We run palletizing in packing halls under contracts paid per case, and we own the machines and pay for their repairs.
We need a floor-mounted, four-axis palletizing robot arm with a side clamp for cardboard cases. The control cabinet already exists.

1. Volume: 1,200 a year, at a middle price.
2. Carry 110 kg at the tool flange, clamp included, out to 2.4 m from the vertical turning axis.
3. Handle our standard case: 360 × 300 × 275 mm high, 20 kg, gripped across the 360. After resetting, also grip widths from 220 to 460 mm.
4. Build loads 1.35 m high, pallet included, at 1.1 to 1.8 m from the turning axis, anywhere in a 300° arc. Turn the case by half a turn either way.
5. Swing the full load through 90° in 1.5 s, on three shifts, in cardboard dust.
6. Under full load, the flange tilts by no more than 0.2° anywhere in its range.
7. If power or air fails, the arm stays up and the case stays held.
8. Fit our floor plates: eight M24 anchors on a 744 mm circle, 8° either side of each diagonal. Two opposite anchors have guide sleeves of 35 mm.
9. The foot, with its sockets, stays within 1.2 × 0.8 m. The whole machine weighs at most 1.2 t, our hoist's limit.
10. Tool flange to ISO 9409-1-160-6-M10. The supplies are 400 V, 24 V and air at 5 to 6 bar.
11. No cables or hoses hang along the two arms, where cases would catch them.
12. Our fitters change any motor without taking the arm apart. Bearings and seals are catalogue sizes.
13. The maker is a machine builder working with sand castings. It has no boring mill, and a single 3 kW gantry router takes its large castings.

**Design reasoning**

**What the load asks of the arm**

The hard cases are 110 kg at 2.4 m, the fast quarter turn, and a flange that stays level. Four axes are enough if something other than a motor holds the tool upright.

I make the lower arm 945 mm and the upper arm 1,025 mm. With the elbow opened to 155°, shoulder and wrist are 1,923 mm apart. The shoulder stands 260 mm ahead of the turning axis and the flange 220 mm ahead of the wrist, so the reach is 2,403 mm.

At 1.8 m out, the flange rises to 1,717 mm. The case's underside hangs 480 mm below it, so a 275 mm case can top out at 1,512 mm. That leaves 162 mm over a 1.35 m load, and the hooks need about 32 mm of it to swing open.

**Keeping the motors off the arm**

A motor at the elbow is the simple layout. The reducer and motor that the upper arm needs weigh 68 kg together. At the elbow they would add 68 × 9.81 × 0.945 = 0.63 kN m to the lower arm's drive, which already holds about 2.7. That uses up its rated 3.35 kN m.

So both drives sit at the shoulder, face to face in two cheeks. The right one turns the lower arm. The left one turns a crank of 380 mm, and a drive rod parallel to the lower arm carries its motion to the upper arm's tail.

The price is rod force. With the elbow at either end of its range, the rod's lever shrinks to 380 × cos 65° = 161 mm, and the peak torque of 8.4 kN m puts 52 kN into the rod. Its eyes get full-complement roller bearings on 40 mm pins held in forks.

**Keeping the case level**

A fifth motor at the wrist could hold the tool level, but it adds weight at full reach, a cable and another brake. Two levelling rods and a triangle on the elbow axis do it by geometry.

The triangle's legs are 300 mm. The front leg points 40° above the horizontal. The upper arm moves from 20° up to 120° down, so the rod comes within 20° of its dead line at both ends, with an equal lever of 103 mm. Payload and wrist tip the tool with about 300 N m, or 3 kN in the rod. I allow twice that for braking in normal work. A full-speed overrun can exceed it.

The lower rod is bowed back by 70 mm. With the arm leaning forward by 85°, a straight rod's edge would pass 137 mm from the shoulder axis, where the motor adapter's flange has a radius of 185 mm. The bowed rod passes at 207 mm.

**Torque, axis by axis**

- Axis 1: the payload has 110 × 2.4² = 634 kg m², and I estimate 600 more for the links. The peak of 6.5 kN m reaches 145°/s in 0.48 s, so 90° takes 1.1 s.
- Axis 2: about 245 kg hangs at the elbow, giving 2.3 kN m. The lower arm adds 0.4. The drive is rated at 3.35 kN m, so no balancer is needed.
- Axis 3: payload and wrist give 148 × 9.81 × 1.025 = 1.5 kN m. With arm and rods it is about 1.9, against 3.35 rated.
- Axis 4: 110 kg at a gyration radius of 0.3 m has 10 kg m². The rated 230 N m reaches 400°/s in 0.3 s.

On axes 2 and 3, speeding up and braking come on top of these loads, so motor heating needs a test on the real cycle.

Axes 1 to 3 share one 5 kW motor, which gives one spare for three places. Cycloidal reducers also serve as the main bearings. With all their gears, the drives have ratios of 149, 177 and 60 to 1. The shoulder motors' brakes hold 45 × 177 = 8.0 kN m.

**Castings without a boring mill**

Welded arms would need jigs and straightening for every piece at 1,200 a year. Sand castings give hollow boxes with their hubs, lugs and bosses in one piece. Base, frame, both arms, crank, drive rod, triangle and lower levelling rod are ductile iron. The wrist housing and upper levelling rod are A356 aluminium, because each kilogram at the wrist costs axis 2 another 9 N m.

The process asks for draft, rounded edges and cores that can be supported. The router asks for short bearing seats, each reached from its own side. Paired seats are therefore cut in two set-ups, the second located from a finished seat or from reamed holes.

The arm's pivot shafts are turned from 42CrMo4. Elbow and wrist run on taper roller bearings 30210 and 32008, and the levelling rods on sealed ball bearings.

**Gripping the case, and keeping it**

One jaw is fixed and the other slides on two rails. A 50 mm cylinder pulls it shut with 820 N at 5 bar. At a friction of 0.4, two pads hold 2 × 0.4 × 820 = 656 N against the case's 196 N. The quarter turn at 2.4 m adds 12.6 m/s² along the path and 15.4 toward the axis, so the pads must then hold up to 444 N, and do. Hooks then swing 20 mm under one edge of the case as a further support.

Bistable valves keep their state without power, and check valves trap the air if the supply fails. The one that holds the grip is screwed into the clamp cylinder's rod-end port. Air from the other port opens it through a short tube. The fixed jaw moves in steps of 40 mm, which the moving jaw's stroke bridges, so widths from 200 to 510 mm can be set.

**Cables through a turning waist**

The first reducer is hollow, and its motor stands 187.5 mm off the axis. The harness rises through a guide tube of 56 mm bore. Below it, a coil of 1,250 mm in the base winds and unwinds over ±165°, so the cables bend and hardly twist. From the shoulder the harness runs inside both arms, clipped behind windows. At the wrist, the clamp's air hose and cable go over a mast in one conduit.

**Running past the ends**

Polyurethane blocks stop both shoulder links and the elbow 1° to 2° past their ranges. Under the frame, a steel pin meets pads on the base. In a full-speed overrun that pin bends and is replaced, and the rods and their bearings must be checked.

**Assembly and repair**

1. Bolt the waist reducer under the frame, lower both onto the base and fit the waist motor.
2. Hoist in lower arm and crank, then push each shoulder reducer in through its cheek and close it with the motor adapter and motor.
3. Fit the upper arm, drive rod, wrist with its motor, triangle and levelling rods.
4. Lay the finished harness and close the clips round it. Fill with oil, then hang on the clamp by four M12 screws.

Each motor comes out with its pinion after its plugs and four screws. A shoulder drive's oil is drained first. The arm must be slung first, because the brake leaves with the motor.

**Check against the brief**

1. Volume: missed with one router. Base, frame and lower arm take an estimated 17 hours together, about 20,000 hours a year. That is at least three routers round the clock, and a boring mill would be better. One router manages at most 8,760 / 17 = 515 sets a year: may the maker have these castings machined elsewhere, or do you take fewer robots? Price: not costed; pieces and machining hours have to be priced.
2. Payload and reach: met at rest, with 2,403 mm. Motor heat to be tested.
3. Cases: met, 200 to 510 mm.
4. Stacking: met, with 1,512 mm at 1.8 m, a 330° arc and ±300° at the flange.
5. Quarter turn: 1.1 s calculated, to be tested. Three-shift life: not shown; bearings, reducers and castings have to be reckoned on the real cycle, then tested. Dust: the arm's pivots and reducers are sealed, but the clamp's open rails and hook bushes have to be tested in it.
6. Tilt: missed. I estimate 0.07° to 0.13° in mid-range, up to 0.24° with the lower arm fully back, and 0.28° to 0.42° at the ends of axis 3, where the rod's lever is shortest. Longer legs would help but take more room. The triangle must get them, with the pivots on frame and wrist to match and the hose mast moved out of the upper rod's way; the length that keeps every position within 0.2° has to be worked out. The model that follows still lacks these legs, and can't be released without them.
7. Power or air failure: met for the arm, as each shoulder brake holds 8.0 kN m against at most 2.7. Check valves hold the case, for a time not yet known. With the grip's check valve back at the valve terminal, a tube that bursts at the clamp cylinder would take the grip, and the hooks support only one edge of the case. So it sits in the cylinder's rod-end port, with a hand release. Leakage over time to be tested.
8. Floor plates: met, with eight 25 mm holes on a 744 mm circle, 8° either side of each diagonal, and two opposite 35 mm seats.
9. Foot: met, about 1,040 × 720 mm. Mass: budgeted at 965 kg. The pieces add up to nearer 1,030 kg, still under 1.2 t, to be weighed.
10. Flange: met. Pilot, threads and dowel follow the standard, and so does the turning disc's rim, 200 mm across. A rim of 190 would save 0.8 kg, but fall 10 mm short. Supplies: met, with 400 V motors, 24 V brakes and valves, and a grip reckoned at 5 bar.
11. Cables: met along both arms. The clamp's conduit hangs free beyond the wrist.
12. Repair: met for the motors and for the pivots' bearings and seals. The main bearings inside the reducers are changed with the reducer. The weak spot is the harness over the wrist pivot, which flexes as on a 41 mm radius where 48 is advised. I expect it to wear first. This stays open: its way from the upper arm's last clip to the wrist's must be widened to a bend radius of 48 mm before release.
13. Shop: every seat can be reached with this equipment, but not at this volume. Whether the router holds the bearing fits in ductile iron isn't shown, and has to be measured on trial castings. The upper arm may have a shrinkage void beside its left wrist boss, so a feeder or chill has to be worked out for it, and the first casting is to be cut open there.

design.py (build123d, millimetres) builds the pieces and their assembly, and ends with product, the parts list, where each made piece names the folder of its shop programs. Its other words: bodies: what moves as one, the first standing still; joins: how the copies of a body hold; joints: a tree, each at 0 in the pose drawn; loops: pins that close a linkage; couples: gears, screws, belts and cables; order: each copy with the way it comes from, and how far; show: about six seconds of the product at work; stands: false if it is held, hung or bolted down; mounted: what a wall, door or bench holds; carries: the load of its use; yearly: how many are made in a year; spec: the ratings, loads, sizes and flows of such a product; drives: what moves each axis; tools: tool points with their payload; harnesses: wires and cables with their ends, holds and runs, cut to length. Part 1 of 5:

FILE: design.py
"""Four-axis palletizing robot, 110 kg at 2.4 m, with a side clamp for cases.

Each link is drawn in the arm's directions: x forward, y to the arm's left, z up.
A size named ..._SIDE is a distance from the arm's middle plane.
"""

import math
from dataclasses import dataclass
from functools import cache

from build123d import *


# ---------------------------------------------------------------- axes and pose
SHOULDER_X, SHOULDER_Z = 260, 742.5
LOWER_ARM, UPPER_ARM, CRANK = 945, 1025, 380
FLANGE_X, FLANGE_DROP = 220, 251.5
LEG, FRONT_LEG_ANGLE, REAR_LEG_ANGLE = 300, 40, 153  # the levelling triangle
BASE_HEADING = -90
AXIS_1, AXIS_2, AXIS_3 = 56, -9, -13
RANGE_1, RANGE_2, RANGE_3, RANGE_4 = (-165, 165), (-40, 85), (-20, 120), (-300, 300)
ELBOW_RANGE = (-65, 65)  # from square: the arms enclose 25 to 155 degrees

# ---------------------------------------------------------------- general
DRAFT, LEAD_IN = 1.5, 1
PITCH = {3: 0.5, 4: 0.7, 5: 0.8, 6: 1, 8: 1.25, 10: 1.5, 12: 1.75, 16: 2, 24: 3}
CLEARANCE = {3: 3.4, 4: 4.5, 5: 5.5, 6: 6.6, 8: 9, 10: 11, 12: 13.5, 16: 17.5, 24: 25}
RING_PRESS, JOURNAL_PRESS = 0.04, 0.02  # by how much a bearing's seat is tight
SPIGOT_PLAY, RING_PLAY, HOOK_PLAY, BACKLASH, RING_EDGE, PANEL_HOLE = 0.04, 0.02, 0.2, 0.1, 0.5, 16.2
WIDE_PLAY = 0.2  # on milled pilots of 300 and more
DOWEL, SMALL_DOWEL = (8, 20, 12), (5, 12, 7)  # diameter, length, pressed depth
TOOL_DOWEL = (10, 20, 10)  # ISO 9409-1
DIAMOND_PLAY, DIAMOND_LAND = 0.06, 0.18  # a diamond head's play, and its lands as a share of its diameter: it takes up 0.16 either way along its relief
DIAMOND_PRESS = 0.02  # its shank is p6 in a hole of H7
CORD_LEAD_IN = (3, 18)  # ISO 3601-2: length and angle of the cone that leads an O-ring into its bore

# ---------------------------------------------------------------- base
BASE_WIDTH, BASE_TOP_WIDTH, BASE_REAR = 720, 650, -647
SKIRT_Z, FOOT_Z, BASE_TOP, NECK_TOP, NECK_D = 22, 45, 190, 235, 372
BASE_WALL, NECK_CEILING = 19, 200
FOOT_INNER, POCKET_BACK, NOTCH_Z = 185, 267, 82
ANCHOR_R, ANCHOR_SPREAD = 372, 8
RIB_TOP, RIB_R = 204, 262
RIB_ANGLES = [way * angle for way in (1, -1) for angle in range(30, 151, 15)]
STOP_R, STOP_BLOCK, STOP_TAPER = 290, (76, 60, 68), 3
ZERO_NOTCH, ZERO_NOTCH_ANGLE = (8, 10, 3), 20  # width, height, corner; a key fits both base and reducer case at axis 1's zero
BOX_X, BOX_HALF, BOX_TOP, BOX_FLOOR, BOX_WALL = -490, 175, 203, 34, 12
LID, PANEL, PANEL_Z, COVER_SHEET = (284, 324), (310, 140), 115, 3
GASKET_SHEET, GASKET = 3, 2  # sponge rubber, free and squeezed by a third
HARNESS_WINDOW, HARNESS_Z = (80, 50, 16), 88  # width, height, corner
HAND_HOLE_D, HAND_HOLE_AT = 90, (95, 118)  # y, z; from the rear box, a hand reaches both clips of axis 1's cable loop
LOOP_CLIP, LOOP_CLIP_R, LOOP_CLIP_ANGLE, LOOP_CLIP_Z = 34, 240, 142.5, 67  # the loop's fixed end
COVER_LAND, COVER_CORNER, OPENING_CORNER, GASKET_HOLE = 24, 10, 12, 7

# ---------------------------------------------------------------- frame
RING_Z, RING_TOP, RING_D, DOME_TOP, DOME_D = 318, 362, 452, 420, 410
GEAR_ROOM_D, GEAR_ROOM_TOP = 330, 400
SEAT_Z, DECK_Z, DECK_TOP, POST_TOP, CLIP_POST_TOP, STOP_BOSS_Z = 432, 402, 438, 455, 472, 385
MOTOR_1_ANGLE, LEVEL_PORT_ANGLE = 118, -45
CHEEK_INNER_SIDE, CHEEK_SIDE, PAD_SIDE = 165, 221, 225
CHEEK_BORE, ADAPTER_D, ADAPTER_HUB_D = 300, 370, 262
ADAPTER_SPIGOT, ADAPTER_FLANGE, ADAPTER_HUB, CARRIER_SINK = 18, 18, 33, 10
GUIDE_BORE, GUIDE_D, GUIDE_LOW, GUIDE_TOP, GUIDE_SHEET = 56, 79, 198, 445, 4  # the harness's guide tube, which turns with the frame
GUIDE_BRACKET_ANGLE, GUIDE_ARM_ANGLE, GUIDE_ARM_R, GUIDE_ARM_WIDTH, GUIDE_CLIP_Z = 225, 0, 121, 40, 112

# ---------------------------------------------------------------- end stops
SHOULDER_DAMPER = (60, 90, 63)  # width, length, height; a hard block, since the levelling rods leave it a short stroke
STOP_DRAFT_GAP = 3  # so much of its height makes up for the draft of its seat and of the lug
CRANK_DAMPER = (120, 76, 56)  # across both ears of the crank's fork; it stops the folding elbow before the arms meet
DAMPER_PAD, DAMPER_FLOOR = (50, 70, 25), 6
ELBOW_DAMPER = (70, 100, 70)  # between tail and lower arm; 1.4 MPa under the loaded arm's weight, 750 J at 30 per cent, which is 6 degrees
TAIL_PAD, DAMPER_BULGE, ROD_RELIEF = (-200, -22), 9, (-86, 24)  # x and z on the upper arm; room round the damper; x and side of the foot's way for the drive rod
BUFFER_R, BUFFER_SIDE, BUFFER_SPREAD, OVERRUN = 193, 112, 29, 1  # degrees from a stop's middle to its dampers' faces, and past the range
LUG_INNER_SIDE, LUG_SIDE, ZERO_R = 68, 157, 198
STOP_PIN, STOP_COLLAR, STOP_ROOT = (40, 177), (60, 12), (50, 52)  # diameter, length; in a full-speed overrun the pin bends, takes 3 kJ and is changed

# ---------------------------------------------------------------- arms: rows are (along, low, high, right, left)
HUB_SIDE, HUB_R = 110, 158
FOOT_SIDE = 46  # the arm foot's face toward the crank
EAR_INNER_SIDE, EAR_SIDE, EAR_R = 81, 135, 62
ELBOW_HUB_SIDE, WRIST_HUB_SIDE = 78, 66
FORK_INNER_SIDE, FORK_SIDE, FORK_R = 27, 62, 53
LOWER_WALL, UPPER_WALL = 12, 9
LOWER_ROWS = [(0, -84, 88, -98, 38), (160, -48, 134, -103, 43), (260, -38, 138, -103, 76), (370, -33, 133, -101, 97),
              (550, -28, 126, -99, 99), (740, -32, 102, -106, 106), (860, -46, 76, -124, 124), (945, -56, 56, -128, 128)]
UPPER_ROWS = [(-370, -14, 46, -55, 55), (-290, -10, 74, -56, 56), (-168, -5, 114, -60, 60), (20, 16, 178, -66, 66), (180, 36, 156, -64, 64),
              (290, 31, 136, -60, 60), (590, -8, 102, -54, 54), (860, -40, 68, -53, 53), (1025, -46, 46, -59, 59)]
CRANK_ROWS = [(-380, -46, 46, -56, 57), (-320, -80, 38, -55, 59), (-250, -108, 14, -18, 72), (-170, -126, 4, 32, 98), (-60, -132, 20, 56, 104)]
LOWER_WINDOW = (52, 545, 214, 66)  # x, z, length, width
UPPER_WINDOWS = [(118, 100, 186, 44, -5), (640, 42, 120, 42, -7), (886, 11, 116, 42, -6)]  # x, z, length, width, slant
EYE_R, EYE_WIDTH, EYE_GAP, DRIVE_EYE_SIDE, ROD_BOW = 47, 50, 3, 22, 70
TRIANGLE_INNER_SIDE, TRIANGLE_MID_SIDE = 139, 199

# ---------------------------------------------------------------- wrist
WRIST_EAR_INNER_SIDE, WRIST_CHEEK_INNER_SIDE, WRIST_SIDE = 69, 88, 119
WRIST_FLOOR_TOP, WRIST_FLOOR_Z, WRIST_CARRIER_Z = -134, -165, -159
DISC_D, TOOL_PCD, TOOL_PILOT = 200, 160, 100  # ISO 9409-1
MAST_SHEET, BRACKET_SHEET, BULKHEAD_X, BULKHEAD_SIDE, BRACKET_Z = 8, 4, 252, 160, 55
SYNC_X, SYNC_SIDE, SYNC_FOOT_SIDE, SYNC_WIDTH, SYNC_SHEET, SYNC_MARK = 252, 92.5, 112, 32, 3, 4  # axis 4's zero plate
TAB_FOOT, TAB_HEIGHT, TAB_SPOTS = 24, 24, [(-8, -15), (8, -15)]  # axis 2's zero tab

# ---------------------------------------------------------------- pivots
ELBOW_BEARING, WRIST_BEARING = (50, 90, 21.75), (40, 68, 19)  # 30210 and 32008: bore, outside, width
EYE_BEARING, CRANK_BEARING, CENTRE_BEARING = (40, 68, 21), (80, 140, 26), (110, 140, 16)
CONE_WIDTH = {ELBOW_BEARING: 20, WRIST_BEARING: 19}
ELBOW_SEAL, SPACER_SEAL, WRIST_SEAL, TUBE_SEAL = (60, 80, 8), (70, 95, 10), (50, 62, 7), (100, 120, 12)
THROAT_SEAL, EYE_SEAL = (50, 62, 7), (50, 68, 8)
SEAL_STOP, SEAL_LEAD_IN = 2.5, (2, 4.3)  # the wall behind a seal; DIN 3760: depth and length of the 25 degree cone on its shaft
ELBOW_NUT, SMALL_NUT = (50, 70, 11), (40, 58, 9)  # KM10 and KM8
CIRCLIP, CIRCLIP_BACK, CIRCLIP_LUG = (71, 2.5, 2.65), 6.1, 7.8  # DIN 472: groove, thickness, groove width
EAR_SHOULDER, EYE_SHOULDER, EYE_THROAT, EYE_SPACER = 14, 12, 62, 5
TRIANGLE_WEB = (171, 179)  # the shoulder between its two bearings
STUB_SEAT, ELBOW_SEAT = (32, 14, 46, 24, 3), (42, 20, 50, 27, 2)  # diameter, length, length with the thread, thread, pitch
CAP_PLUG, CAP_RIM = 7, 3

# ---------------------------------------------------------------- clamp, from the tool flange
CASE, CASE_X, CASE_TOP = (360, 300, 275), -10, -205
PLATE, PLATE_TOP = (460, 320, 15), -75
MOUNT = (140, 310, 20)
TRAY_D, TRAY_SHEET = 560, 3
NECK, NECK_PILOT, TOOL_FLANGE = 130, 80, 14
JAW_SHEET, JAW_BEND, JAW_BOTTOM, PAD, PAD_CORNER = 10, 16, -475, (280, 250, 3), 8
FIXED_JAW_SHEET, FIXED_JAW_BEND = 15, 32
RAIL_Y, RAIL_X, RAIL_LENGTH, RAIL_HEIGHT, CARRIAGE_XS = 115, 65, 280, 30, (20, 110)
CLAMP_Z, CLAMP_RESERVE, JAW_TRAVEL, CLAMP_BLOCK = -170, 10, 40, (24, 86, 113)
PISTON_FLOAT = 1  # the jaw floats on the piston rod's end, along it and to each side, so that only the rails guide it
HOOK_X, HOOK_Z, HOOK_SHEET, HOOK_PITCH, HOOK_SHAFT_D = 207, -435, 8, 64, 20
HOOK_LEVER, HOOK_LEVER_ANGLE, HOOK_REACH, HOOK_PIVOT = 44, -37, 57, (213, -172)  # they open by 106 degrees, to above the case's underside
HOOK_BLOCK_SIDE, HOOK_BLOCK, HOOK_JOURNAL = 120, (44, 20, 70), 16

ON_BASE = (Align.CENTER, Align.CENTER, Align.MIN)
HANGING = (Align.CENTER, Align.CENTER, Align.MAX)


@dataclass(frozen=True)
class Motor:
    """An AC servo motor. Its flange face lies on z = 0 and its shaft points to -z."""
    flange: float
    flange_thick: float
    across: float
    body: float
    length: float
    pilot: float
    pcd: float
    screw: int
    shaft: float
    shaft_length: float
    shaft_screw: int
    key: float
    bearing: tuple
    socket: int


@dataclass(frozen=True)
class Reducer:
    """A two-stage cycloidal reducer. Its carrier's face lies on z = 0 and its case turns below."""
    carrier: float
    carrier_length: float
    bore: float
    body: float
    flange: float
    levels: tuple  # below the carrier's face: case start, flange start, flange end, spigot end
    case_bolts: tuple  # size, radius, count
    carrier_bolts: tuple
    module: float
    sun: int
    planet: int
    gear_width: float
    pins: int
    pin: float
    crankshaft: tuple  # journal, eccentric, throw
    discs: tuple  # below the carrier's face: start, thickness of each
    posts: tuple  # diameter, radius


BIG_MOTOR = Motor(190, 18, 185, 200, 242, 130, 215, 12, 32, 50, 8, 10, (40, 80, 18), 23)
SMALL_MOTOR = Motor(120, 12, 112, 142, 175, 64, 130, 8, 19, 28, 5, 6, (25, 52, 15), 17)
WAIST_REDUCER = Reducer(330, 105, 140, 370, 450, (3, 53, 83, 103), (12, 208, 16), (16, 140, 12), 2, 69, 33, 16, 76, 7, (36, 48, 1.4), (42, 17), (64, 115))
SHOULDER_REDUCER = Reducer(220, 108, 56, 255, 296, (22, 65, 105, 130), (12, 138, 16), (16, 90, 12), 1.5, 18, 57, 16, 56, 6, (30, 42, 1.3), (48, 17), (50, 70))
WRIST_REDUCER = Reducer(112, 58, 30, 130, 160, (10, 36, 58, 72), (6, 72, 12), (8, 44, 8), 1, 24, 36, 10, 40, 4, (14, 20, 0.9), (24, 10), (22, 34))
WAIST_MODULE, WAIST_PINION, WAIST_WHEEL = 2.5, 30, 120
WAIST_SPIGOT = (160, 6)


# ================================================================ helpers
def polar(radius, angle):
    return (radius * math.cos(math.radians(angle)), radius * math.sin(math.radians(angle)))


def circle_of(radius, count, start=0):
    return [polar(radius, start + 360 * k / count) for k in range(count)]


def grid(xs, ys):
    return [(x, y) for x in xs for y in ys]


def top(z, x=0, y=0):
    return Plane((x, y, z), x_dir=(1, 0, 0), z_dir=(0, 0, 1))


def under(z, x=0, y=0):
    return Plane((x, y, z), x_dir=(1, 0, 0), z_dir=(0, 0, -1))


def right(side, x=0, z=0):
    """A face that looks to the arm's right; its own x and y are the link's x and z."""
    return Plane((x, -side, z), x_dir=(1, 0, 0), z_dir=(0, -1, 0))


def left(side, x=0, z=0):
    return Plane((x, side, z), x_dir=(-1, 0, 0), z_dir=(0, 1, 0))


def front(x, y=0, z=0):
    return Plane((x, y, z), x_dir=(0, 1, 0), z_dir=(1, 0, 0))


def rear(x, y=0, z=0):
    return Plane((x, y, z), x_dir=(0, -1, 0), z_dir=(-1, 0, 0))


def outline(*corners):
    """A flat face through corners (x, y) or (x, y, radius)."""
    points, turns = [Vector(*corner[:2]) for corner in corners], []
    for before, here, after, corner in zip(points[-1:] + points, points, points[1:] + points[:1], corners):
        radius = corner[2] if len(corner) > 2 else 0
        back, on = (before - here).normalized(), (after - here).normalized()
        half = math.radians(back.get_angle(on)) / 2
        crown = here + (back + on).normalized() * (radius / math.sin(half) - radius) if radius else None
        turns.append((here + back * (radius / math.tan(half)), crown, here + on * (radius / math.tan(half))))
    edges = []
    for (start, crown, end), following in zip(turns, turns[1:] + turns[:1]):
        if crown is not None:
            edges.append(Edge.make_three_point_arc(start, crown, end))
        edges.append(Edge.make_line(end, following[0]))
    face = Face(Wire(edges))
    return face if face.normal_at().Z > 0 else outline(*corners[::-1])


def oblong(length, width, radius, x=0, y=0):
    return outline(*[(x + i * length / 2, y + j * width / 2, radius) for i, j in ((-1, -1), (1, -1), (1, 1), (-1, 1))])


def regular(across, sides):
    """A polygon by its width across flats, with a flat toward +x."""
    return outline(*circle_of(across / 2 / math.cos(math.pi / sides), sides, 180 / sides))


def turned(*profile):
    """A solid of revolution about z, through corners (radius, z) or (radius, z, fillet)."""
    return Solid.revolve(Plane.XZ * outline(*profile), 360, Axis.Z)


def sleeve(bore, outside, start, end):
    return turned((bore / 2, start), (outside / 2, start), (outside / 2, end), (bore / 2, end))


def drafted(face, height, edge=0, taper=DRAFT):
    """A cast block that rises from a face, narrows by its draft and has a rounded top edge."""
    block = Solid.extrude_taper(face, face.normal_at() * height, taper)
    crown = block.faces().sort_by(Axis((0, 0, 0), face.normal_at()))[-1]
    return block.fillet(edge, crown.edges()) if edge else block


def boss(plane, radius, depth, edge=3):
    """A round cast boss whose top lies in the plane."""
    return plane * turned((0, 0), (radius, 0, edge), (radius + depth * math.tan(math.radians(DRAFT)), -depth), (0, -depth))


def barrel(plane, radius, length, parting, edge=4):
    """A cast eye that reaches down from the plane and is widest at its parting."""
    slope = math.tan(math.radians(DRAFT))
    waist = radius + slope * max(parting, length - parting)
    return plane * turned((0, 0), (waist - slope * parting, 0, edge), (waist, -parting), (waist - slope * (length - parting), -length, edge), (0, -length))


def row_at(rows, along):
    """The section of a link anywhere along it, on curves that pass through its rows without overshoot."""
    rates = [[(v - u) / (b[0] - a[0]) for u, v in zip(a, b)] for a, b in zip(rows, rows[1:])]
    slopes = [rates[0], *([2 * p * q / (p + q) if p * q > 0 else 0 for p, q in zip(a, b)] for a, b in zip(rates, rates[1:])), rates[-1]]
    k = max(i for i in range(len(rows) - 1) if rows[i][0] <= along)
    step = rows[k + 1][0] - rows[k][0]
    t = (along - rows[k][0]) / step
    return [(1 + 2 * t) * (1 - t) ** 2 * a + t * (1 - t) ** 2 * step * p + t * t * (3 - 2 * t) * b + t * t * (t - 1) * step * q
            for a, b, p, q in zip(rows[k], rows[k + 1], slopes[k], slopes[k + 1])]


def sections(rows, corner, wall=0, span=None, upright=False, parting=0, count=15):
    """Rounded box sections for a loft along x (or z), drafted both ways from the parting; None parts each in its middle."""
    start, end = span or (rows[0][0], rows[-1][0])
    slope, faces = math.tan(math.radians(DRAFT + 0.5)), []
    for k in range(count):
        along, low, high, near, far = row_at(rows, start + (end - start) * k / (count - 1))
        low, high, near, far = low + wall, high - wall, near + wall, far - wall
        mid = (near + far) / 2 if parting is None else parting
        a, b = slope * (mid - near), slope * (far - mid)
        corners = [(mid, low, 0), (far, low + b, corner), (far, high - b, corner), (mid, high, 0), (near, high - a, corner), (near, low + a, corner)]
        faces.append(top(along) * outline(*[(v, y, r) for y, v, r in corners]) if upright else front(along) * outline(*corners))
    return faces


@dataclass
class Holes:
    """A pattern of like holes whose mouths lie in one plane."""
    plane: Plane
    spots: list
    d: float
    depth: float
    tapped: bool = False
    through: bool = False
    counterbore: tuple = ()  # diameter, depth
    fine: float = 0
    reamed: bool = False

    @property
    def pitch(self):
        return self.fine or PITCH[self.d]

    @property
    def core(self):
        return round(self.d - self.pitch, 1) if self.tapped else self.d

    @property
    def drilled(self):
        return self.depth + (3 * self.pitch if self.tapped and not self.through else 0)

    def places(self, lift=0):
        return [self.plane.location * Pos(x, y, lift) for x, y in self.spots]

    def threads(self):
        return [{"male": False, "d": self.d, "pitch": self.pitch, "from": list(a.position), "to": list(b.position)}
                for a, b in zip(self.places(), self.places(-self.depth))]

    def cutters(self):
        mouth, sunk = self.counterbore or (self.d, 0)
        profile = [(0, 0.5), (mouth / 2, 0.5)] + ([(mouth / 2, -sunk), (self.d / 2, -sunk)] if sunk else []) + [(self.d / 2, -self.depth)]
        if self.drilled > self.depth:
            profile += [(self.core / 2, -self.depth), (self.core / 2, -self.drilled)]
        hole = turned(*profile, (0, -self.drilled))
        return [place * hole for place in self.places()]


@dataclass
class Bore:
    """A stepped bore: (diameter, depth) from its mouth inward. So many of its steps are seats, each with a lead-in."""
    plane: Plane
    steps: list
    seats: int = 1
    sealed: bool = False  # an O-ring slides into its last step

    def cord_cone(self):
        """Radius and level at both ends of the O-ring's lead-in."""
        (_, level), (d, _) = self.steps[-2:]
        length, angle = CORD_LEAD_IN
        return [(d / 2 + length * math.tan(math.radians(angle)), -level), (d / 2, -level - length)]

    def cutters(self):
        mouth = self.steps[0][0] / 2
        profile, level = [(0, 0.5), (mouth + LEAD_IN + 0.5, 0.5)], -LEAD_IN
        for k, (d, depth) in enumerate(self.steps):
            if self.sealed and k == len(self.steps) - 1:
                profile += self.cord_cone()
            else:
                profile += [(d / 2 + RING_EDGE, level), (d / 2, level - RING_EDGE)] if 0 < k < self.seats else [(d / 2, level)]
            profile.append((d / 2, -depth))
            level = -depth
        return [self.plane * turned(*profile, (0, level))]


def machine(*features):
    """Cuts bores and hole patterns from the piece that is being built."""
    add([cutter for feature in features for cutter in feature.cutters()], mode=Mode.SUBTRACT)


def stub_seat(plane, seat, thickness):
    """The fitted seat and the thread behind it that hold a stub shaft."""
    d, length, _, size, pitch = seat
    return Bore(plane, [(d, length + 2)]), Holes(plane, [(0, 0)], size, thickness, tapped=True, through=True, fine=pitch)


def both_sides(side, spots, d, depth):
    """Tapped holes for added equipment, in line through the right and the left wall."""
    return [Holes(face(side), [(way * x, z) for x, z in spots], d, depth, tapped=True, through=True) for face, way in ((right, 1), (left, -1))]


def case_circle(reducer):
    _, radius, count = reducer.case_bolts
    return circle_of(radius, count, 180 / count)


def carrier_circle(reducer):
    _, radius, count = reducer.carrier_bolts
    return circle_of(radius, count, 0 if reducer is SHOULDER_REDUCER else 180 / count)  # the oil ways lie between the screws


def reducer_dowel(reducer):
    return SMALL_DOWEL if reducer is WRIST_REDUCER else DOWEL


def dowel_holes(plane, spots, size=DOWEL):
    return Holes(plane, spots, size[0], size[2], reamed=True)


def dowel_sockets(plane, dowels, size=DOWEL):
    """The holes in the opposite face, which slip over these dowels."""
    return Holes(plane, [(x, -y) for x, y in dowels.spots], size[0], size[1] - size[2] + 2, reamed=True)


def case_dowel(plane, reducer):
    """One dowel clocks each reducer's case, and one its carrier: oil ways and zero marks can meet in one way only."""
    return dowel_holes(plane, [(reducer.case_bolts[1], 0)], reducer_dowel(reducer))


def carrier_dowel(plane, reducer):
    return dowel_holes(plane, [polar(reducer.carrier_bolts[1], 165 if reducer is SHOULDER_REDUCER else 180)], reducer_dowel(reducer))


def oil_port(plane, size):
    """DIN 3852: a plug's thread, in a face that is milled flat for its sealing ring."""
    return Holes(plane, [(0, 0)], size, 16, tapped=True, fine=1.5)


def damper_taps(plane, size, through=False):
    return Holes(plane, grid((0,), (14 - size[1] / 2, size[1] / 2 - 14)), 8, 20 if through else 16, tapped=True, through=through)


def zero_notch(plane):
    """A key slot that reaches down from the plane, into a rim that lies toward +x."""
    width, height, corner = ZERO_NOTCH
    return Solid.extrude(plane * oblong(3 * width, width, corner, width), plane.z_dir * -height)


def motor_taps(plane, motor):
    return Holes(plane, circle_of(motor.pcd / 2, 4, 45), motor.screw, motor.screw + 8, tapped=True)


def gear_outline(module, teeth):
    """Involute spur teeth of 20 degrees, one centred on +x."""
    pitch, angle = module * teeth / 2, math.radians(20)
    base, root, tip = pitch * math.cos(angle), pitch - 1.25 * module, pitch + module

    def flank(radius, tooth, way):
        roll = math.acos(min(base / radius, 1))
        half = (math.pi * module / 2 - BACKLASH) / (2 * pitch) + math.tan(angle) - angle - math.tan(roll) + roll
        return polar(radius, 360 * tooth / teeth + way * math.degrees(half))

    low, edges = max(base, root), []
    for k in range(teeth):
        for way in (-1, 1):
            edges.append(Edge.make_three_point_arc(*(flank(r, k, way) for r in (low, (low + tip) / 2, tip))))
            if low > root:
                edges.append(Edge.make_line(flank(root, k, way), flank(low, k, way)))
        edges += [Edge.make_line(flank(tip, k, -1), flank(tip, k, 1)), Edge.make_line(flank(root, k, 1), flank(root, k + 1, -1))]
    return Face(Wire(edges))


# ================================================================ castings
FRONT_LEG, REAR_LEG = polar(LEG, FRONT_LEG_ANGLE), polar(LEG, REAR_LEG_ANGLE)

# ---------------------------------------------------------------- base
ANCHOR_HOLES = Holes(top(FOOT_Z), [polar(ANCHOR_R, corner + way * ANCHOR_SPREAD) for corner in range(45, 360, 90) for way in (-1, 1)],
                     CLEARANCE[24], FOOT_Z, through=True, counterbore=(50, 1))
JACK_HOLES = Holes(top(FOOT_Z), grid((-300, 300), (-300, 300)), 10, FOOT_Z, tapped=True, through=True)
GUIDE_SEATS = [Bore(under(0, *ANCHOR_HOLES.spots[k]), [(35, 12)]) for k in (0, 4)]  # for the foundation's two guide sleeves
RIB_HOLES = Holes(top(RIB_TOP), [polar(RIB_R, angle) for angle in RIB_ANGLES], 10, RIB_TOP - BASE_TOP + BASE_WALL, tapped=True, through=True)
NECK_HOLES = Holes(under(NECK_CEILING), carrier_circle(WAIST_REDUCER), CLEARANCE[16], NECK_TOP - NECK_CEILING, through=True, counterbore=(28, 1))
NECK_BORE = Bore(top(NECK_TOP), [(WAIST_SPIGOT[0], WAIST_SPIGOT[1] + 1), (TUBE_SEAL[0], NECK_TOP - NECK_CEILING)], sealed=True)
BASE_DOWEL = carrier_dowel(top(NECK_TOP), WAIST_REDUCER)
BASE_ZERO = Plane(Rot(0, 0, ZERO_NOTCH_ANGLE) * Pos(NECK_D / 2 - 3, 0, NECK_TOP))
TUBE_Z = NECK_TOP - NECK_BORE.steps[0][1]
TUBE_TAPS = Holes(top(TUBE_Z), circle_of(59, 4, 45), 5, 13, tapped=True)
WAIST_OIL_R = 110
DRAIN_PORT = oil_port(front(NECK_D / 2 + 6, 0, 214), 20)
DRAIN_WAYS = [Holes(DRAIN_PORT.plane, [(0, 0)], 9, NECK_D / 2 + 12 - WAIST_OIL_R), Holes(top(NECK_TOP), [(WAIST_OIL_R, 0)], 8, 21)]
LID_TAPS = Holes(top(BOX_TOP, BOX_X), [spot for spot in grid(*[(12 - size / 2, 0, size / 2 - 12) for size in LID]) if any(spot)], 6, 14, tapped=True)
PANEL_TAPS = Holes(rear(BASE_REAR, 0, PANEL_Z), grid((-PANEL[0] / 2 + 12, 0, PANEL[0] / 2 - 12), (-PANEL[1] / 2 + 12, PANEL[1] / 2 - 12)), 6, 14, tapped=True)
BOARD_POST_TOP = 46
MEASURING_BOARD, BRAKE_BOARD = (140, 120), (100, 60)
MEASURING_TAPS = Holes(top(BOARD_POST_TOP, -535, 72), grid((-65, 0, 65), (-55, 55)), 3, 8, tapped=True)
BRAKE_TAPS = Holes(top(BOARD_POST_TOP, -530, -100), grid((-45, 45), (-25, 25)), 3, 8, tapped=True)
BATTERY_TAP = Holes(top(BOARD_POST_TOP), [(-400, 90)], 6, 12, tapped=True)
EARTH_TAPS = Holes(top(BOARD_POST_TOP), [*grid((-410,), range(-28, -129, -25)), (-446, 128), (-590, -45)], 6, 12, tapped=True)  # supply, motors, lid, plate
TRUNK_TAPS = Holes(top(68), [(-386, 24), (-430, 21)], 6, 14, tapped=True)  # the harness's clip and the motor cables' screen clamp
BOTTOM_TAPS = Holes(under(SKIRT_Z), grid((-346, 346), (-110, 110)) + grid((-110, 110), (-346, 346)), 6, 12, tapped=True)
LOOP_CLIP_TAP = Holes(Plane(Rot(0, 0, LOOP_CLIP_ANGLE) * under(LOOP_CLIP_Z, LOOP_CLIP_R).location), [(0, 0)], 6, 14, tapped=True)
BOX_ROOM = (LID[0] - 16, 2 * (BOX_HALF - BOX_WALL - 3), 14)
HAND_HOLE = rear(BOX_X + BOX_ROOM[0] / 2, *HAND_HOLE_AT)
FIXED_STOP = top(BASE_TOP - 2, 7 - STOP_R)
FIXED_STOP_TAPS = [damper_taps(Plane(FIXED_STOP.location * Rot(0, 0, turn) * Pos(0, STOP_BLOCK[1] / 2) * Rot(STOP_TAPER, 0, 0) * Pos(0, 0, 40) * Rot(-90, 0, 90)), DAMPER_PAD) for turn in (0, 180)]
BASE_POSTS = [MEASURING_TAPS, BRAKE_TAPS, BATTERY_TAP, EARTH_TAPS, TRUNK_TAPS]
BASE_HOLES = [ANCHOR_HOLES, JACK_HOLES, RIB_HOLES, NECK_HOLES, TUBE_TAPS, LID_TAPS, PANEL_TAPS, *BASE_POSTS, DRAIN_PORT, BASE_DOWEL, BOTTOM_TAPS, LOOP_CLIP_TAP, *FIXED_STOP_TAPS]


def plinth(wall, bottom):
    """The base's square body less its four bolt pockets and the drain notch; with a wall, the room inside it."""
    lean = (BASE_WIDTH - 8 - BASE_TOP_WIDTH) / (BASE_TOP - SKIRT_Z)
    inner, back, floor = FOOT_INNER - wall, POCKET_BACK - wall / 2, bottom if wall else FOOT_Z - 5
    with BuildPart() as body:
        loft([top(z) * oblong(*[BASE_TOP_WIDTH + lean * (BASE_TOP - z) - 2 * wall] * 2, 100) for z in (bottom, BASE_TOP - wall)], ruled=True)
        with PolarLocations(0, 4):
            add(drafted(top(floor) * outline((inner, 420), (inner, back, 25), (back, inner, 25), (420, inner), (420, 420)), 220, taper=-6), mode=Mode.SUBTRACT)
        add(drafted(top(NOTCH_Z - wall) * oblong(200 + 2 * wall, 120 + 2 * wall, 15, 325), 140, taper=-12), mode=Mode.SUBTRACT)
        if not wall:
            fillet(body.faces().sort_by(Axis.Z)[-1].edges(), 8)
    return body.part


@cache
def base_skin():
    with BuildPart() as skin:
        add(plinth(0, SKIRT_Z))
        edge = BASE_WIDTH / 2
        foot = outline((FOOT_INNER - 12, FOOT_INNER - 12, 20), (edge, FOOT_INNER - 12, 14), (edge, edge, 80), (FOOT_INNER - 12, edge, 14))
        with PolarLocations(0, 4):
            add(drafted(top(SKIRT_Z) * foot, FOOT_Z - SKIRT_Z, 5, taper=4))
            add(drafted(under(SKIRT_Z) * foot, SKIRT_Z, taper=8))
        add(boss(top(NECK_TOP), NECK_D / 2, 50))
        add(boss(DRAIN_PORT.plane, 18, 20, 2))
        rib = drafted(top(BASE_TOP - 2) * oblong(76, 26, 9, RIB_R - 18), RIB_TOP - BASE_TOP + 2, 2, taper=6)
        add([Rot(0, 0, angle) * rib for angle in RIB_ANGLES])  # seats for extra stops
        add(drafted(FIXED_STOP * oblong(*STOP_BLOCK[:2], 8), STOP_BLOCK[2], 3, taper=STOP_TAPER))
        box_length = -BASE_REAR - 305
        add(drafted(top(SKIRT_Z) * oblong(box_length, 2 * BOX_HALF, 16, BASE_REAR + 2 + box_length / 2), BOX_TOP - SKIRT_Z - 4, 3))
        add(drafted(top(BOX_TOP - 6, BOX_X) * oblong(*LID, COVER_CORNER), 6, taper=3))
        extrude(PANEL_TAPS.plane * oblong(*PANEL, COVER_CORNER), -12)
    return skin.part


@cache
def base_room():
    with BuildPart() as room:
        add(plinth(BASE_WALL, -5))
        add(turned((0, 150), (NECK_D / 2 - 24, 150), (NECK_D / 2 - 26, NECK_CEILING, 4), (0, NECK_CEILING)))
        extrude(top(BOX_FLOOR, BOX_X) * oblong(*BOX_ROOM), BOX_TOP - BOX_FLOOR - 23)
        extrude(top(BOX_TOP - 30, BOX_X) * oblong(LID[0] - 2 * COVER_LAND, LID[1] - 2 * COVER_LAND, OPENING_CORNER), 40)
        extrude(PANEL_TAPS.plane.offset(5) * oblong(PANEL[0] - 2 * COVER_LAND, PANEL[1] - 2 * COVER_LAND, OPENING_CORNER), -40)
        extrude(rear(-290, 0, HARNESS_Z) * oblong(*HARNESS_WINDOW), 80)  # the harness leaves the rear box here
        add(HAND_HOLE * sleeve(0, HAND_HOLE_D, -60, 10))
        add(drafted(LOOP_CLIP_TAP.plane.reverse() * oblong(76, 18, 8, 28), BASE_TOP - LOOP_CLIP_Z, taper=-DRAFT), mode=Mode.SUBTRACT)
        extrude(front(BASE_WIDTH / 2 + 10, 0, SKIRT_Z) * oblong(14, 22, 6), -50)  # lets water out of the plinth
        for post in BASE_POSTS:
            add([boss(Plane(place), 1.5 * post.d + 2, post.plane.origin.Z - BOX_FLOOR + 2, 1) for place in post.places()], mode=Mode.SUBTRACT)
    return room.part


@cache
def make_base():
    with BuildPart() as base:
        add(base_skin())
        add([base_room(), zero_notch(BASE_ZERO)], mode=Mode.SUBTRACT)
        machine(NECK_BORE, *GUIDE_SEATS, DRAIN_WAYS[0])
        machine(*BASE_HOLES, DRAIN_WAYS[1])
    return base.part


# ---------------------------------------------------------------- frame
MOTOR_1_SEAT = Plane(Rot(0, 0, MOTOR_1_ANGLE) * Pos(WAIST_MODULE * (WAIST_PINION + WAIST_WHEEL) / 2, 0, SEAT_Z))
CHEEK_PADS = [face(PAD_SIDE, SHOULDER_X, SHOULDER_Z) for face in (right, left)]
CHEEK_BORES = [Bore(pad, [(CHEEK_BORE, PAD_SIDE - CHEEK_INNER_SIDE)]) for pad in CHEEK_PADS]
ADAPTER_CIRCLE = circle_of(168, 16, 11.25)
CHEEK_TAPS = [Holes(pad, ADAPTER_CIRCLE, 10, 24, tapped=True) for pad in CHEEK_PADS]
FRAME_LUG = right(PAD_SIDE, SHOULDER_X + REAR_LEG[0], SHOULDER_Z + REAR_LEG[1])
FRAME_LUG_SEAT = stub_seat(FRAME_LUG, STUB_SEAT, PAD_SIDE - CHEEK_INNER_SIDE)
LIFTING_EYE = (440, 880)
RING_BORE = Bore(under(RING_Z), [(WAIST_REDUCER.body + WIDE_PLAY, 24)])  # its shoulder turns clear above the reducer's carrier
RING_TAPS = Holes(under(RING_Z), case_circle(WAIST_REDUCER), 12, 24, tapped=True)
RING_DOWEL = case_dowel(under(RING_Z), WAIST_REDUCER)
MOTOR_1_BORE = Bore(MOTOR_1_SEAT, [(BIG_MOTOR.pilot, 6), (88, 76)])
MOTOR_1_TAPS = motor_taps(MOTOR_1_SEAT, BIG_MOTOR)
TUBE_SEAL_BORE = Bore(top(SEAT_Z), [TUBE_SEAL[1:], (TUBE_SEAL[0] + 10, SEAT_Z - GEAR_ROOM_TOP)])
CENTRE_BEARING_BORE = Bore(under(GEAR_ROOM_TOP), [(CENTRE_BEARING[1] - RING_PRESS, 11), (130, 13)])
STOP_SEAT = Bore(under(STOP_BOSS_Z, STOP_R), [(STOP_ROOT[0], STOP_ROOT[1] + 2)])
STOP_SCREW_HOLE = Holes(top(POST_TOP, STOP_R), [(0, 0)], CLEARANCE[12], POST_TOP - STOP_BOSS_Z - STOP_ROOT[1], through=True, counterbore=(24, 2))
FILL_PORT = Holes(top(SEAT_Z), [(-110, -70)], 12, SEAT_Z - GEAR_ROOM_TOP, tapped=True, through=True, fine=1.5)
LEVEL_PORT = oil_port(Plane(MOTOR_1_SEAT.location * Rot(0, 0, LEVEL_PORT_ANGLE) * front(126, 0, -47).location), 12)
LEVEL_WAY = Holes(LEVEL_PORT.plane, [(0, 0)], 9, 85)
GAUGE_SEAT = Holes(left(RING_D / 2, 0, 338), [(0, 0)], 20, 15, reamed=True)  # for the calibration tool
DECK_CLIP_TAPS = Holes(top(CLIP_POST_TOP), [(125, 4), (88, 128)], 6, 14, tapped=True)
GUIDE_POST_TAPS = Holes(Plane(Rot(0, 0, GUIDE_BRACKET_ANGLE) * Pos(0, 0, GUIDE_TOP)), grid((70,), (-48, 48)), 6, 14, tapped=True)
DECK_TAPS = Holes(top(DECK_TOP), grid((210,), (-120, 120)) + grid((366,), (-50, 50)), 10, DECK_TOP - DECK_Z, tapped=True, through=True)  # for the fork-lift set
DECK_TOOLING_HOLES = Holes(under(DECK_Z), grid((245,), (-150, -75, 75, 150)) + grid((190,), (-150, 150)), 8.5, DECK_TOP - DECK_Z, through=True)  # they clamp it on the machine
EQUIPMENT_TAPS = both_sides(CHEEK_SIDE, [(140, 555), (392, 560), (362, 455), (385, 902)], 10, CHEEK_SIDE - CHEEK_INNER_SIDE)
LUG_TAPS = Holes(right(CHEEK_SIDE), [(62, 905), (50, 810)], 10, CHEEK_SIDE - CHEEK_INNER_SIDE, tapped=True, through=True)
CHEEK_FRONT = [(388, 415, 25), (452, 650, 200), (488, 915, 42), (345, 922, 60)]
RIGHT_CHEEK = [(35, 415, 12), *CHEEK_FRONT, (262, 946, 120), (-62, 934, 50), (-58, 842, 40), (20, 760, 160), (42, 600, 300)]
LEFT_CHEEK = [(120, 415, 25), *CHEEK_FRONT, (255, 958, 150), (112, 902, 170), (50, 760, 170), (88, 620, 200)]
CROWN, NAPE = (Vector(x, -CHEEK_INNER_SIDE, z) for x, z, _ in RIGHT_CHEEK[5:7])  # the ends of the right cheek's straight top
TAB_SEAT = Plane(CROWN, x_dir=CROWN - NAPE, z_dir=(0, -1, 0)).location * Pos(-37, 0) * Rot(DRAFT - 90, 0, 0)
TAB_TAPS = Holes(Plane(TAB_SEAT), TAB_SPOTS, 5, 15, tapped=True)
CHEEK_WINDOWS = [(256, 492, 160, 60), (272, 470, 136, 44)]  # x, z, length, height
CHEEK_HEEL = (72, 32, 5, 58, 426)  # length, height, corner, x, z
WINDOW_TAP = Holes(left(CHEEK_SIDE, 182, 455), [(0, 0)], 10, 20, tapped=True)
SHOULDER_STOPS = {right: (217, [-limit for limit in RANGE_2]), left: (256, RANGE_3)}  # axes 2 and 3 from outside: where the stop stands, and how far the link turns
STOP_ROOT_SIDE = CHEEK_INNER_SIDE + 5
STOP_ROOTS = [face(STOP_ROOT_SIDE, SHOULDER_X, SHOULDER_Z).location * Rot(0, 0, angle) * Rot(180, 0, 0) for face, (angle, _) in SHOULDER_STOPS.items()]
STOP_FLANKS = {way: Rot(0, 0, way * BUFFER_SPREAD) * Pos(BUFFER_R, -way * (SHOULDER_DAMPER[2] - STOP_DRAFT_GAP)) for way in (-1, 1)}
SHOULDER_DAMPER_TAPS = [damper_taps(Plane(root * flank * Rot(way * DRAFT, 0, 0) * Pos(0, 0, STOP_ROOT_SIDE - BUFFER_SIDE) * Rot(-way * 90, 0, 0)), SHOULDER_DAMPER)
                        for root in STOP_ROOTS for way, flank in STOP_FLANKS.items()]
ZERO_SPOTS = {right: polar(ZERO_R, 140), left: polar(ZERO_R, 313)}  # at the zero of axes 2 and 3, a pin goes through the cheek into the link's lug
CHEEK_ZERO_HOLES = [Holes(face(CHEEK_SIDE, SHOULDER_X, SHOULDER_Z), [spot], DOWEL[0], CHEEK_SIDE - CHEEK_INNER_SIDE, through=True, reamed=True) for face, spot in ZERO_SPOTS.items()]


@cache
def frame_skin():
    thick = CHEEK_SIDE - CHEEK_INNER_SIDE
    with BuildPart() as skin:
        add(turned((0, RING_Z), (RING_D / 2, RING_Z), (RING_D / 2, RING_TOP, 6), (DOME_D / 2, RING_TOP, 8), (DOME_D / 2 - 4, DOME_TOP, 14), (0, DOME_TOP)))
        add(drafted(MOTOR_1_SEAT.offset(-1).reverse() * oblong(198, 198, 32), 83, 14, taper=6))
        add(drafted(MOTOR_1_SEAT.offset(-3) * oblong(194, 194, 30), 3))
        add([boss(top(SEAT_Z), 68, 16, 2), boss(Plane(FILL_PORT.places()[0]), 16, 16, 2)])
        add(drafted(top(DECK_Z) * oblong(304, 380, 20, 232), DECK_TOP - DECK_Z, 6))
        add(drafted(under(DECK_Z + 2) * oblong(170, 110, 30, STOP_R - 25), 14, 4, taper=10))
        add([boss(STOP_SEAT.plane, 40, 12, 2), boss(STOP_SCREW_HOLE.plane, 40, 24), boss(LEVEL_PORT.plane, 16, 16, 2)])
        add([boss(Plane(place), 13, CLIP_POST_TOP - DOME_TOP + 5, 2) for place in DECK_CLIP_TAPS.places()])
        add([boss(Plane(place), 10, 28, 0) for place in GUIDE_POST_TAPS.places()])
        add(drafted(right(CHEEK_INNER_SIDE) * outline(*RIGHT_CHEEK), thick, 9))
        add(drafted(left(CHEEK_INNER_SIDE) * outline(*[(-x, z, r) for x, z, r in LEFT_CHEEK]), thick, 9))
        add([boss(pad, ADAPTER_D / 2 + 2, 30, 2) for pad in CHEEK_PADS])
        add(boss(FRAME_LUG, 42, 12, 2))
        add(drafted(right(CHEEK_INNER_SIDE + 4) * oblong(*CHEEK_HEEL), thick - 1, 2))
        half = SHOULDER_DAMPER[0] / 2 + 4
        wedge = outline(*[(*tuple((flank * Pos(way * x, 0)).position)[:2], 7) for way, flank in STOP_FLANKS.items() for x in (half, -half)])
        add([root * drafted(wedge, STOP_ROOT_SIDE - LUG_INNER_SIDE + 4, 3) for root in STOP_ROOTS])
    return skin.part


@cache
def frame_openings():
    """The gear room under the dome, the cable windows and the lifting eyes."""
    openings = [turned((0, RING_Z - 10), (GEAR_ROOM_D / 2, RING_Z - 10), (GEAR_ROOM_D / 2, GEAR_ROOM_TOP, 5), (0, GEAR_ROOM_TOP))]
    for face, (x, z, length, height) in zip((right, left), CHEEK_WINDOWS):
        openings.append(drafted(face(CHEEK_INNER_SIDE - 4, x, z) * oblong(length - 4, height - 4, height / 2 - 3), 70, taper=-2.5))
        openings.append(face(CHEEK_INNER_SIDE - 4, *LIFTING_EYE) * turned((0, 0), (16, 0), (19, 70), (0, 70)))
    return openings


@cache
def make_frame():
    with BuildPart() as frame:
        add(frame_skin())
        add(frame_openings(), mode=Mode.SUBTRACT)
        machine(*CHEEK_BORES, RING_BORE, MOTOR_1_BORE, TUBE_SEAL_BORE, FRAME_LUG_SEAT[0], STOP_SEAT, LEVEL_PORT, GAUGE_SEAT, RING_DOWEL, *CHEEK_ZERO_HOLES, *SHOULDER_DAMPER_TAPS)
        machine(CENTRE_BEARING_BORE, *CHEEK_TAPS, RING_TAPS, MOTOR_1_TAPS, FRAME_LUG_SEAT[1], STOP_SCREW_HOLE, FILL_PORT, LEVEL_WAY, DECK_CLIP_TAPS, DECK_TAPS, *EQUIPMENT_TAPS, LUG_TAPS, TAB_TAPS,
                WINDOW_TAP, GUIDE_POST_TAPS, DECK_TOOLING_HOLES)
    return frame.part


# ---------------------------------------------------------------- motor adapter: z = 0 lies on the cheek
ADAPTER_HOLES = Holes(top(ADAPTER_FLANGE), ADAPTER_CIRCLE, CLEARANCE[10], ADAPTER_FLANGE, through=True, counterbore=(18, 7))
ADAPTER_CARRIER_HOLES = Holes(top(ADAPTER_HUB), carrier_circle(SHOULDER_REDUCER), CLEARANCE[16], ADAPTER_HUB + CARRIER_SINK, through=True, counterbore=(26, 18))
ADAPTER_MOTOR_BORE = Bore(top(ADAPTER_HUB), [(BIG_MOTOR.pilot, 6), (60, ADAPTER_HUB + CARRIER_SINK)])
ADAPTER_RECESS = Bore(under(-ADAPTER_SPIGOT), [(SHOULDER_REDUCER.carrier, ADAPTER_SPIGOT - CARRIER_SINK)])
ADAPTER_MOTOR_TAPS = motor_taps(top(ADAPTER_HUB), BIG_MOTOR)
ADAPTER_DOWEL = carrier_dowel(under(-CARRIER_SINK), SHOULDER_REDUCER)
SHOULDER_OIL_R, OIL_ANGLE = 99, 105
ADAPTER_PORTS = Holes(top(ADAPTER_HUB), circle_of(108, 2, OIL_ANGLE), 12, 22, tapped=True, fine=1.5)
ADAPTER_OIL_WAYS = Holes(under(-CARRIER_SINK), circle_of(SHOULDER_OIL_R, 2, -OIL_ANGLE), 11, 28)
ADAPTER_LIFTING_TAPS = Holes(top(ADAPTER_FLANGE), circle_of(139, 4, 22.5), 8, ADAPTER_FLANGE + ADAPTER_SPIGOT, tapped=True, through=True)


@cache
def adapter_skin():
    spigot = (CHEEK_BORE - WIDE_PLAY) / 2
    with BuildPart() as skin:
        revolve(Plane.XZ * outline((0, -ADAPTER_SPIGOT), (spigot - LEAD_IN, -ADAPTER_SPIGOT), (spigot, LEAD_IN - ADAPTER_SPIGOT), (spigot, 0), (ADAPTER_D / 2, 0),
                                   (ADAPTER_D / 2 - 1, ADAPTER_FLANGE, 3), (ADAPTER_HUB_D / 2 + 1, ADAPTER_FLANGE, 3), (ADAPTER_HUB_D / 2, ADAPTER_HUB), (0, ADAPTER_HUB)))
    return skin.part


@cache
def make_motor_adapter():
    with BuildPart() as adapter:
        add(adapter_skin())
        machine(ADAPTER_MOTOR_BORE, ADAPTER_HOLES, ADAPTER_CARRIER_HOLES, ADAPTER_MOTOR_TAPS, ADAPTER_PORTS, ADAPTER_LIFTING_TAPS)
        machine(ADAPTER_RECESS)
        machine(ADAPTER_OIL_WAYS, ADAPTER_DOWEL)
    return adapter.part


# ---------------------------------------------------------------- lower arm: the shoulder is its origin, the elbow lies on +z
def drive_hub(plane, depth, neck):
    """The dished flange that a shoulder reducer's case is bolted to."""
    return plane * turned((0, 0), (HUB_R - 1, 0, 2), (HUB_R, -38, 6), (neck, -depth), (0, -depth))


def drive_seat(plane):
    return Bore(plane, [(SHOULDER_REDUCER.body, 26), (40, 36)]), Holes(plane, case_circle(SHOULDER_REDUCER), 12, 24, tapped=True), case_dowel(plane, SHOULDER_REDUCER)

def lug_places(face):
    """Where the two lugs on a drive hub meet their dampers, by the side on which each lug's metal lies."""
    angle, turns = SHOULDER_STOPS[face]
    return {way: face(LUG_INNER_SIDE).location * Rot(0, 0, angle + way * (BUFFER_SPREAD + OVERRUN) - turn) for way, turn in ((1, min(turns)), (-1, max(turns)))}


def stop_lugs(face):
    inner, outer = HUB_R + 3, BUFFER_R + SHOULDER_DAMPER[0] / 2
    lug, foot = [(inner, 0, 6), (outer, 0, 6), (outer - 7, 40, 10), (inner, 60, 6)], [(110, 2, 5), (BUFFER_R, 2, 5), (BUFFER_R, 42, 5), (105, 112, 5)]
    return [place * drafted(outline(*[(x, way * y, r) for x, y, r in corners]), side - LUG_INNER_SIDE, 3)
            for way, place in lug_places(face).items() for corners, side in ((lug, LUG_SIDE), (foot, HUB_SIDE - 5))]


def zero_hole(face):
    return dowel_holes(face(LUG_SIDE), [ZERO_SPOTS[face]])


def ear_bore(plane, thickness, bearing, seal, *outer_seal):
    seats = [*[size[1:] for size in outer_seal], (bearing[1] - RING_PRESS, thickness - EAR_SHOULDER), (seal[1], thickness - SEAL_STOP)]
    return Bore(plane, [*seats, (seal[1] - 8, thickness)], len(seats))


LOWER_DRIVE_SEAT = drive_seat(right(HUB_SIDE))
CRANK_BEARING_BORE = Bore(left(FOOT_SIDE), [(CRANK_BEARING[1] + RING_PLAY, CRANK_BEARING[2] + 1), (126, 32)])  # H7: the outer ring slides to its own depth between the two reducers
ELBOW_BORES = [ear_bore(face(EAR_SIDE, 0, LOWER_ARM), EAR_SIDE - EAR_INNER_SIDE, ELBOW_BEARING, *seals) for face, *seals in ((right, ELBOW_SEAL, SPACER_SEAL), (left, ELBOW_SEAL))]
LOWER_EQUIPMENT_TAPS = both_sides(106, [(40, 235), (100, 400), (36, 715)], 10, 55)
JACKING_TAPS = Holes(right(HUB_SIDE), [polar(142, angle) for angle in (225, 315)], 10, 60, tapped=True, through=True)  # screws here push the reducer off its seat
ELBOW_DAMPER_TAPS = damper_taps(Plane(Pos(0, 0, LOWER_ARM) * Rot(0, ELBOW_RANGE[0] - OVERRUN, 0) * Pos(TAIL_PAD[0], 0, TAIL_PAD[1] - ELBOW_DAMPER[2])), ELBOW_DAMPER, through=True)
ARM_DAMPER_TAPS = {size: damper_taps(rear(x, 0, z), size, through=True) for size, x, z in ((CRANK_DAMPER, -40, 345), (DAMPER_PAD, -33, 490))}
REAR_WINDOW = (644, 64, 56)  # z, length, width
LOWER_CLIP_TAPS = Holes(right(-2), [(42, 485)], 6, 14, tapped=True)
FOOT_CLIP_HOLE = Holes(rear(-44, 2, 215), [(0, 0)], CLEARANCE[6], 26, through=True)  # its clip sits inside
FORK_CLIP_TAP = Holes(rear(76, 16, REAR_WINDOW[0] + 12), [(0, 0)], 6, 14, tapped=True)
TAB_TIP = (Pos(-SHOULDER_X, 0, -SHOULDER_Z) * TAB_SEAT * Pos(0, 0, TAB_HEIGHT)).position
ZERO_POST = Plane(right(LUG_SIDE, TAB_TIP.X, TAB_TIP.Z).origin, x_dir=(TAB_TIP.X, 0, TAB_TIP.Z), z_dir=(0, -1, 0))  # at axis 2's zero, its groove lies behind the tab's notch
ZERO_POST_R, ZERO_GROOVE = 12, 2


@cache
def lower_arm_skin():
    with BuildPart() as skin:
        loft(sections(LOWER_ROWS, 22, upright=True))
        add(barrel(right(EAR_SIDE, 0, LOWER_ARM), EAR_R, 2 * EAR_SIDE, EAR_SIDE))
        add(barrel(left(FOOT_SIDE), 97, FOOT_SIDE + 70, FOOT_SIDE))
        add(drive_hub(right(HUB_SIDE), 60, 90))
        add(drafted(right(66) * outline((-130, 70, 5), (-88, 203, 10), (-20, 262, 5), (-20, 70, 5)), 32, 4))  # the web behind the rear lug
        for lug in stop_lugs(right):
            add(lug)
        add([drafted(right(70) * pad, 22, 2) for pad in (oblong(14, 44, 5, -78, 212), oblong(48, 24, 6, 142, 215))])
        add([boss(ZERO_POST, ZERO_POST_R, LUG_SIDE - 80, 1), boss(FOOT_CLIP_HOLE.plane, 9, 8, 1)])
        add([drafted(taps.plane.offset(-11) * oblong(width + 10, length + 10, 10), 11, taper=20) for (width, length, _), taps in ARM_DAMPER_TAPS.items()])
    return skin.part


@cache
def lower_arm_room():
    x, z, length, width = LOWER_WINDOW
    with BuildPart() as room:
        loft(sections(LOWER_ROWS, 12, LOWER_WALL, (175, 770), upright=True, count=11))
        extrude(right(48) * outline((-115, -40), (-115, -125), (140, -125), (140, 45), (85, 60, 20), (100, 200), (-18, 200), (-55, 10, 40)), -62)  # the harness enters at the foot
        extrude(front(-90) * outline((-EAR_INNER_SIDE, 785, 45), (EAR_INNER_SIDE, 785, 45), (EAR_INNER_SIDE, 1040), (-EAR_INNER_SIDE, 1040)), 220)  # the fork
        extrude(top(750, 34) * oblong(92, 110, 25), 70)
        extrude(right(0, x, z) * oblong(width, length, 24), 125, both=True)
        extrude(rear(0, 0, REAR_WINDOW[0]) * oblong(REAR_WINDOW[2], REAR_WINDOW[1], 20), 60)
        for clip_x, clip_z in LOWER_CLIP_TAPS.spots:
            extrude(LOWER_CLIP_TAPS.plane * oblong(100, 26, 8, clip_x - 38, clip_z), -22, mode=Mode.SUBTRACT)
        add([boss(FOOT_CLIP_HOLE.plane.offset(-FOOT_CLIP_HOLE.depth).reverse(), 12, 18, 1), boss(FORK_CLIP_TAP.plane, 12, 34, 1)], mode=Mode.SUBTRACT)
        seat, (width, length, height) = ELBOW_DAMPER_TAPS.plane, ELBOW_DAMPER
        half, floor = width / 2 + DAMPER_BULGE, -ELBOW_DAMPER_TAPS.depth
        beam = outline((half - 4, 2), (half - 4, floor, 12), (-half - LOWER_WALL, floor, 12), (-half - LOWER_WALL, 20), (-half + 2, 20), (-half + 2, 2))
        extrude(seat * (right(0) * beam), HUB_SIDE, both=True, mode=Mode.SUBTRACT)  # it carries the elbow's damper from wall to wall
        extrude(seat * oblong(2 * half + 30, length + 2 * DAMPER_BULGE, 10, 15), height)
        extrude(rear(ROD_RELIEF[0]) * oblong(2 * ROD_RELIEF[1], 130, 8), 29)
    return room.part


@cache
def make_lower_arm():
    with BuildPart() as arm:
        add(lower_arm_skin())
        add(lower_arm_room(), mode=Mode.SUBTRACT)
        extrude(ZERO_POST * oblong(3 * ZERO_POST_R, SYNC_MARK, 0), -ZERO_GROOVE, mode=Mode.SUBTRACT)
        machine(*LOWER_DRIVE_SEAT, CRANK_BEARING_BORE, *ELBOW_BORES, LOWER_CLIP_TAPS, FOOT_CLIP_HOLE, FORK_CLIP_TAP, *LOWER_EQUIPMENT_TAPS, JACKING_TAPS,
                ELBOW_DAMPER_TAPS, *ARM_DAMPER_TAPS.values(), zero_hole(right))
    return arm.part
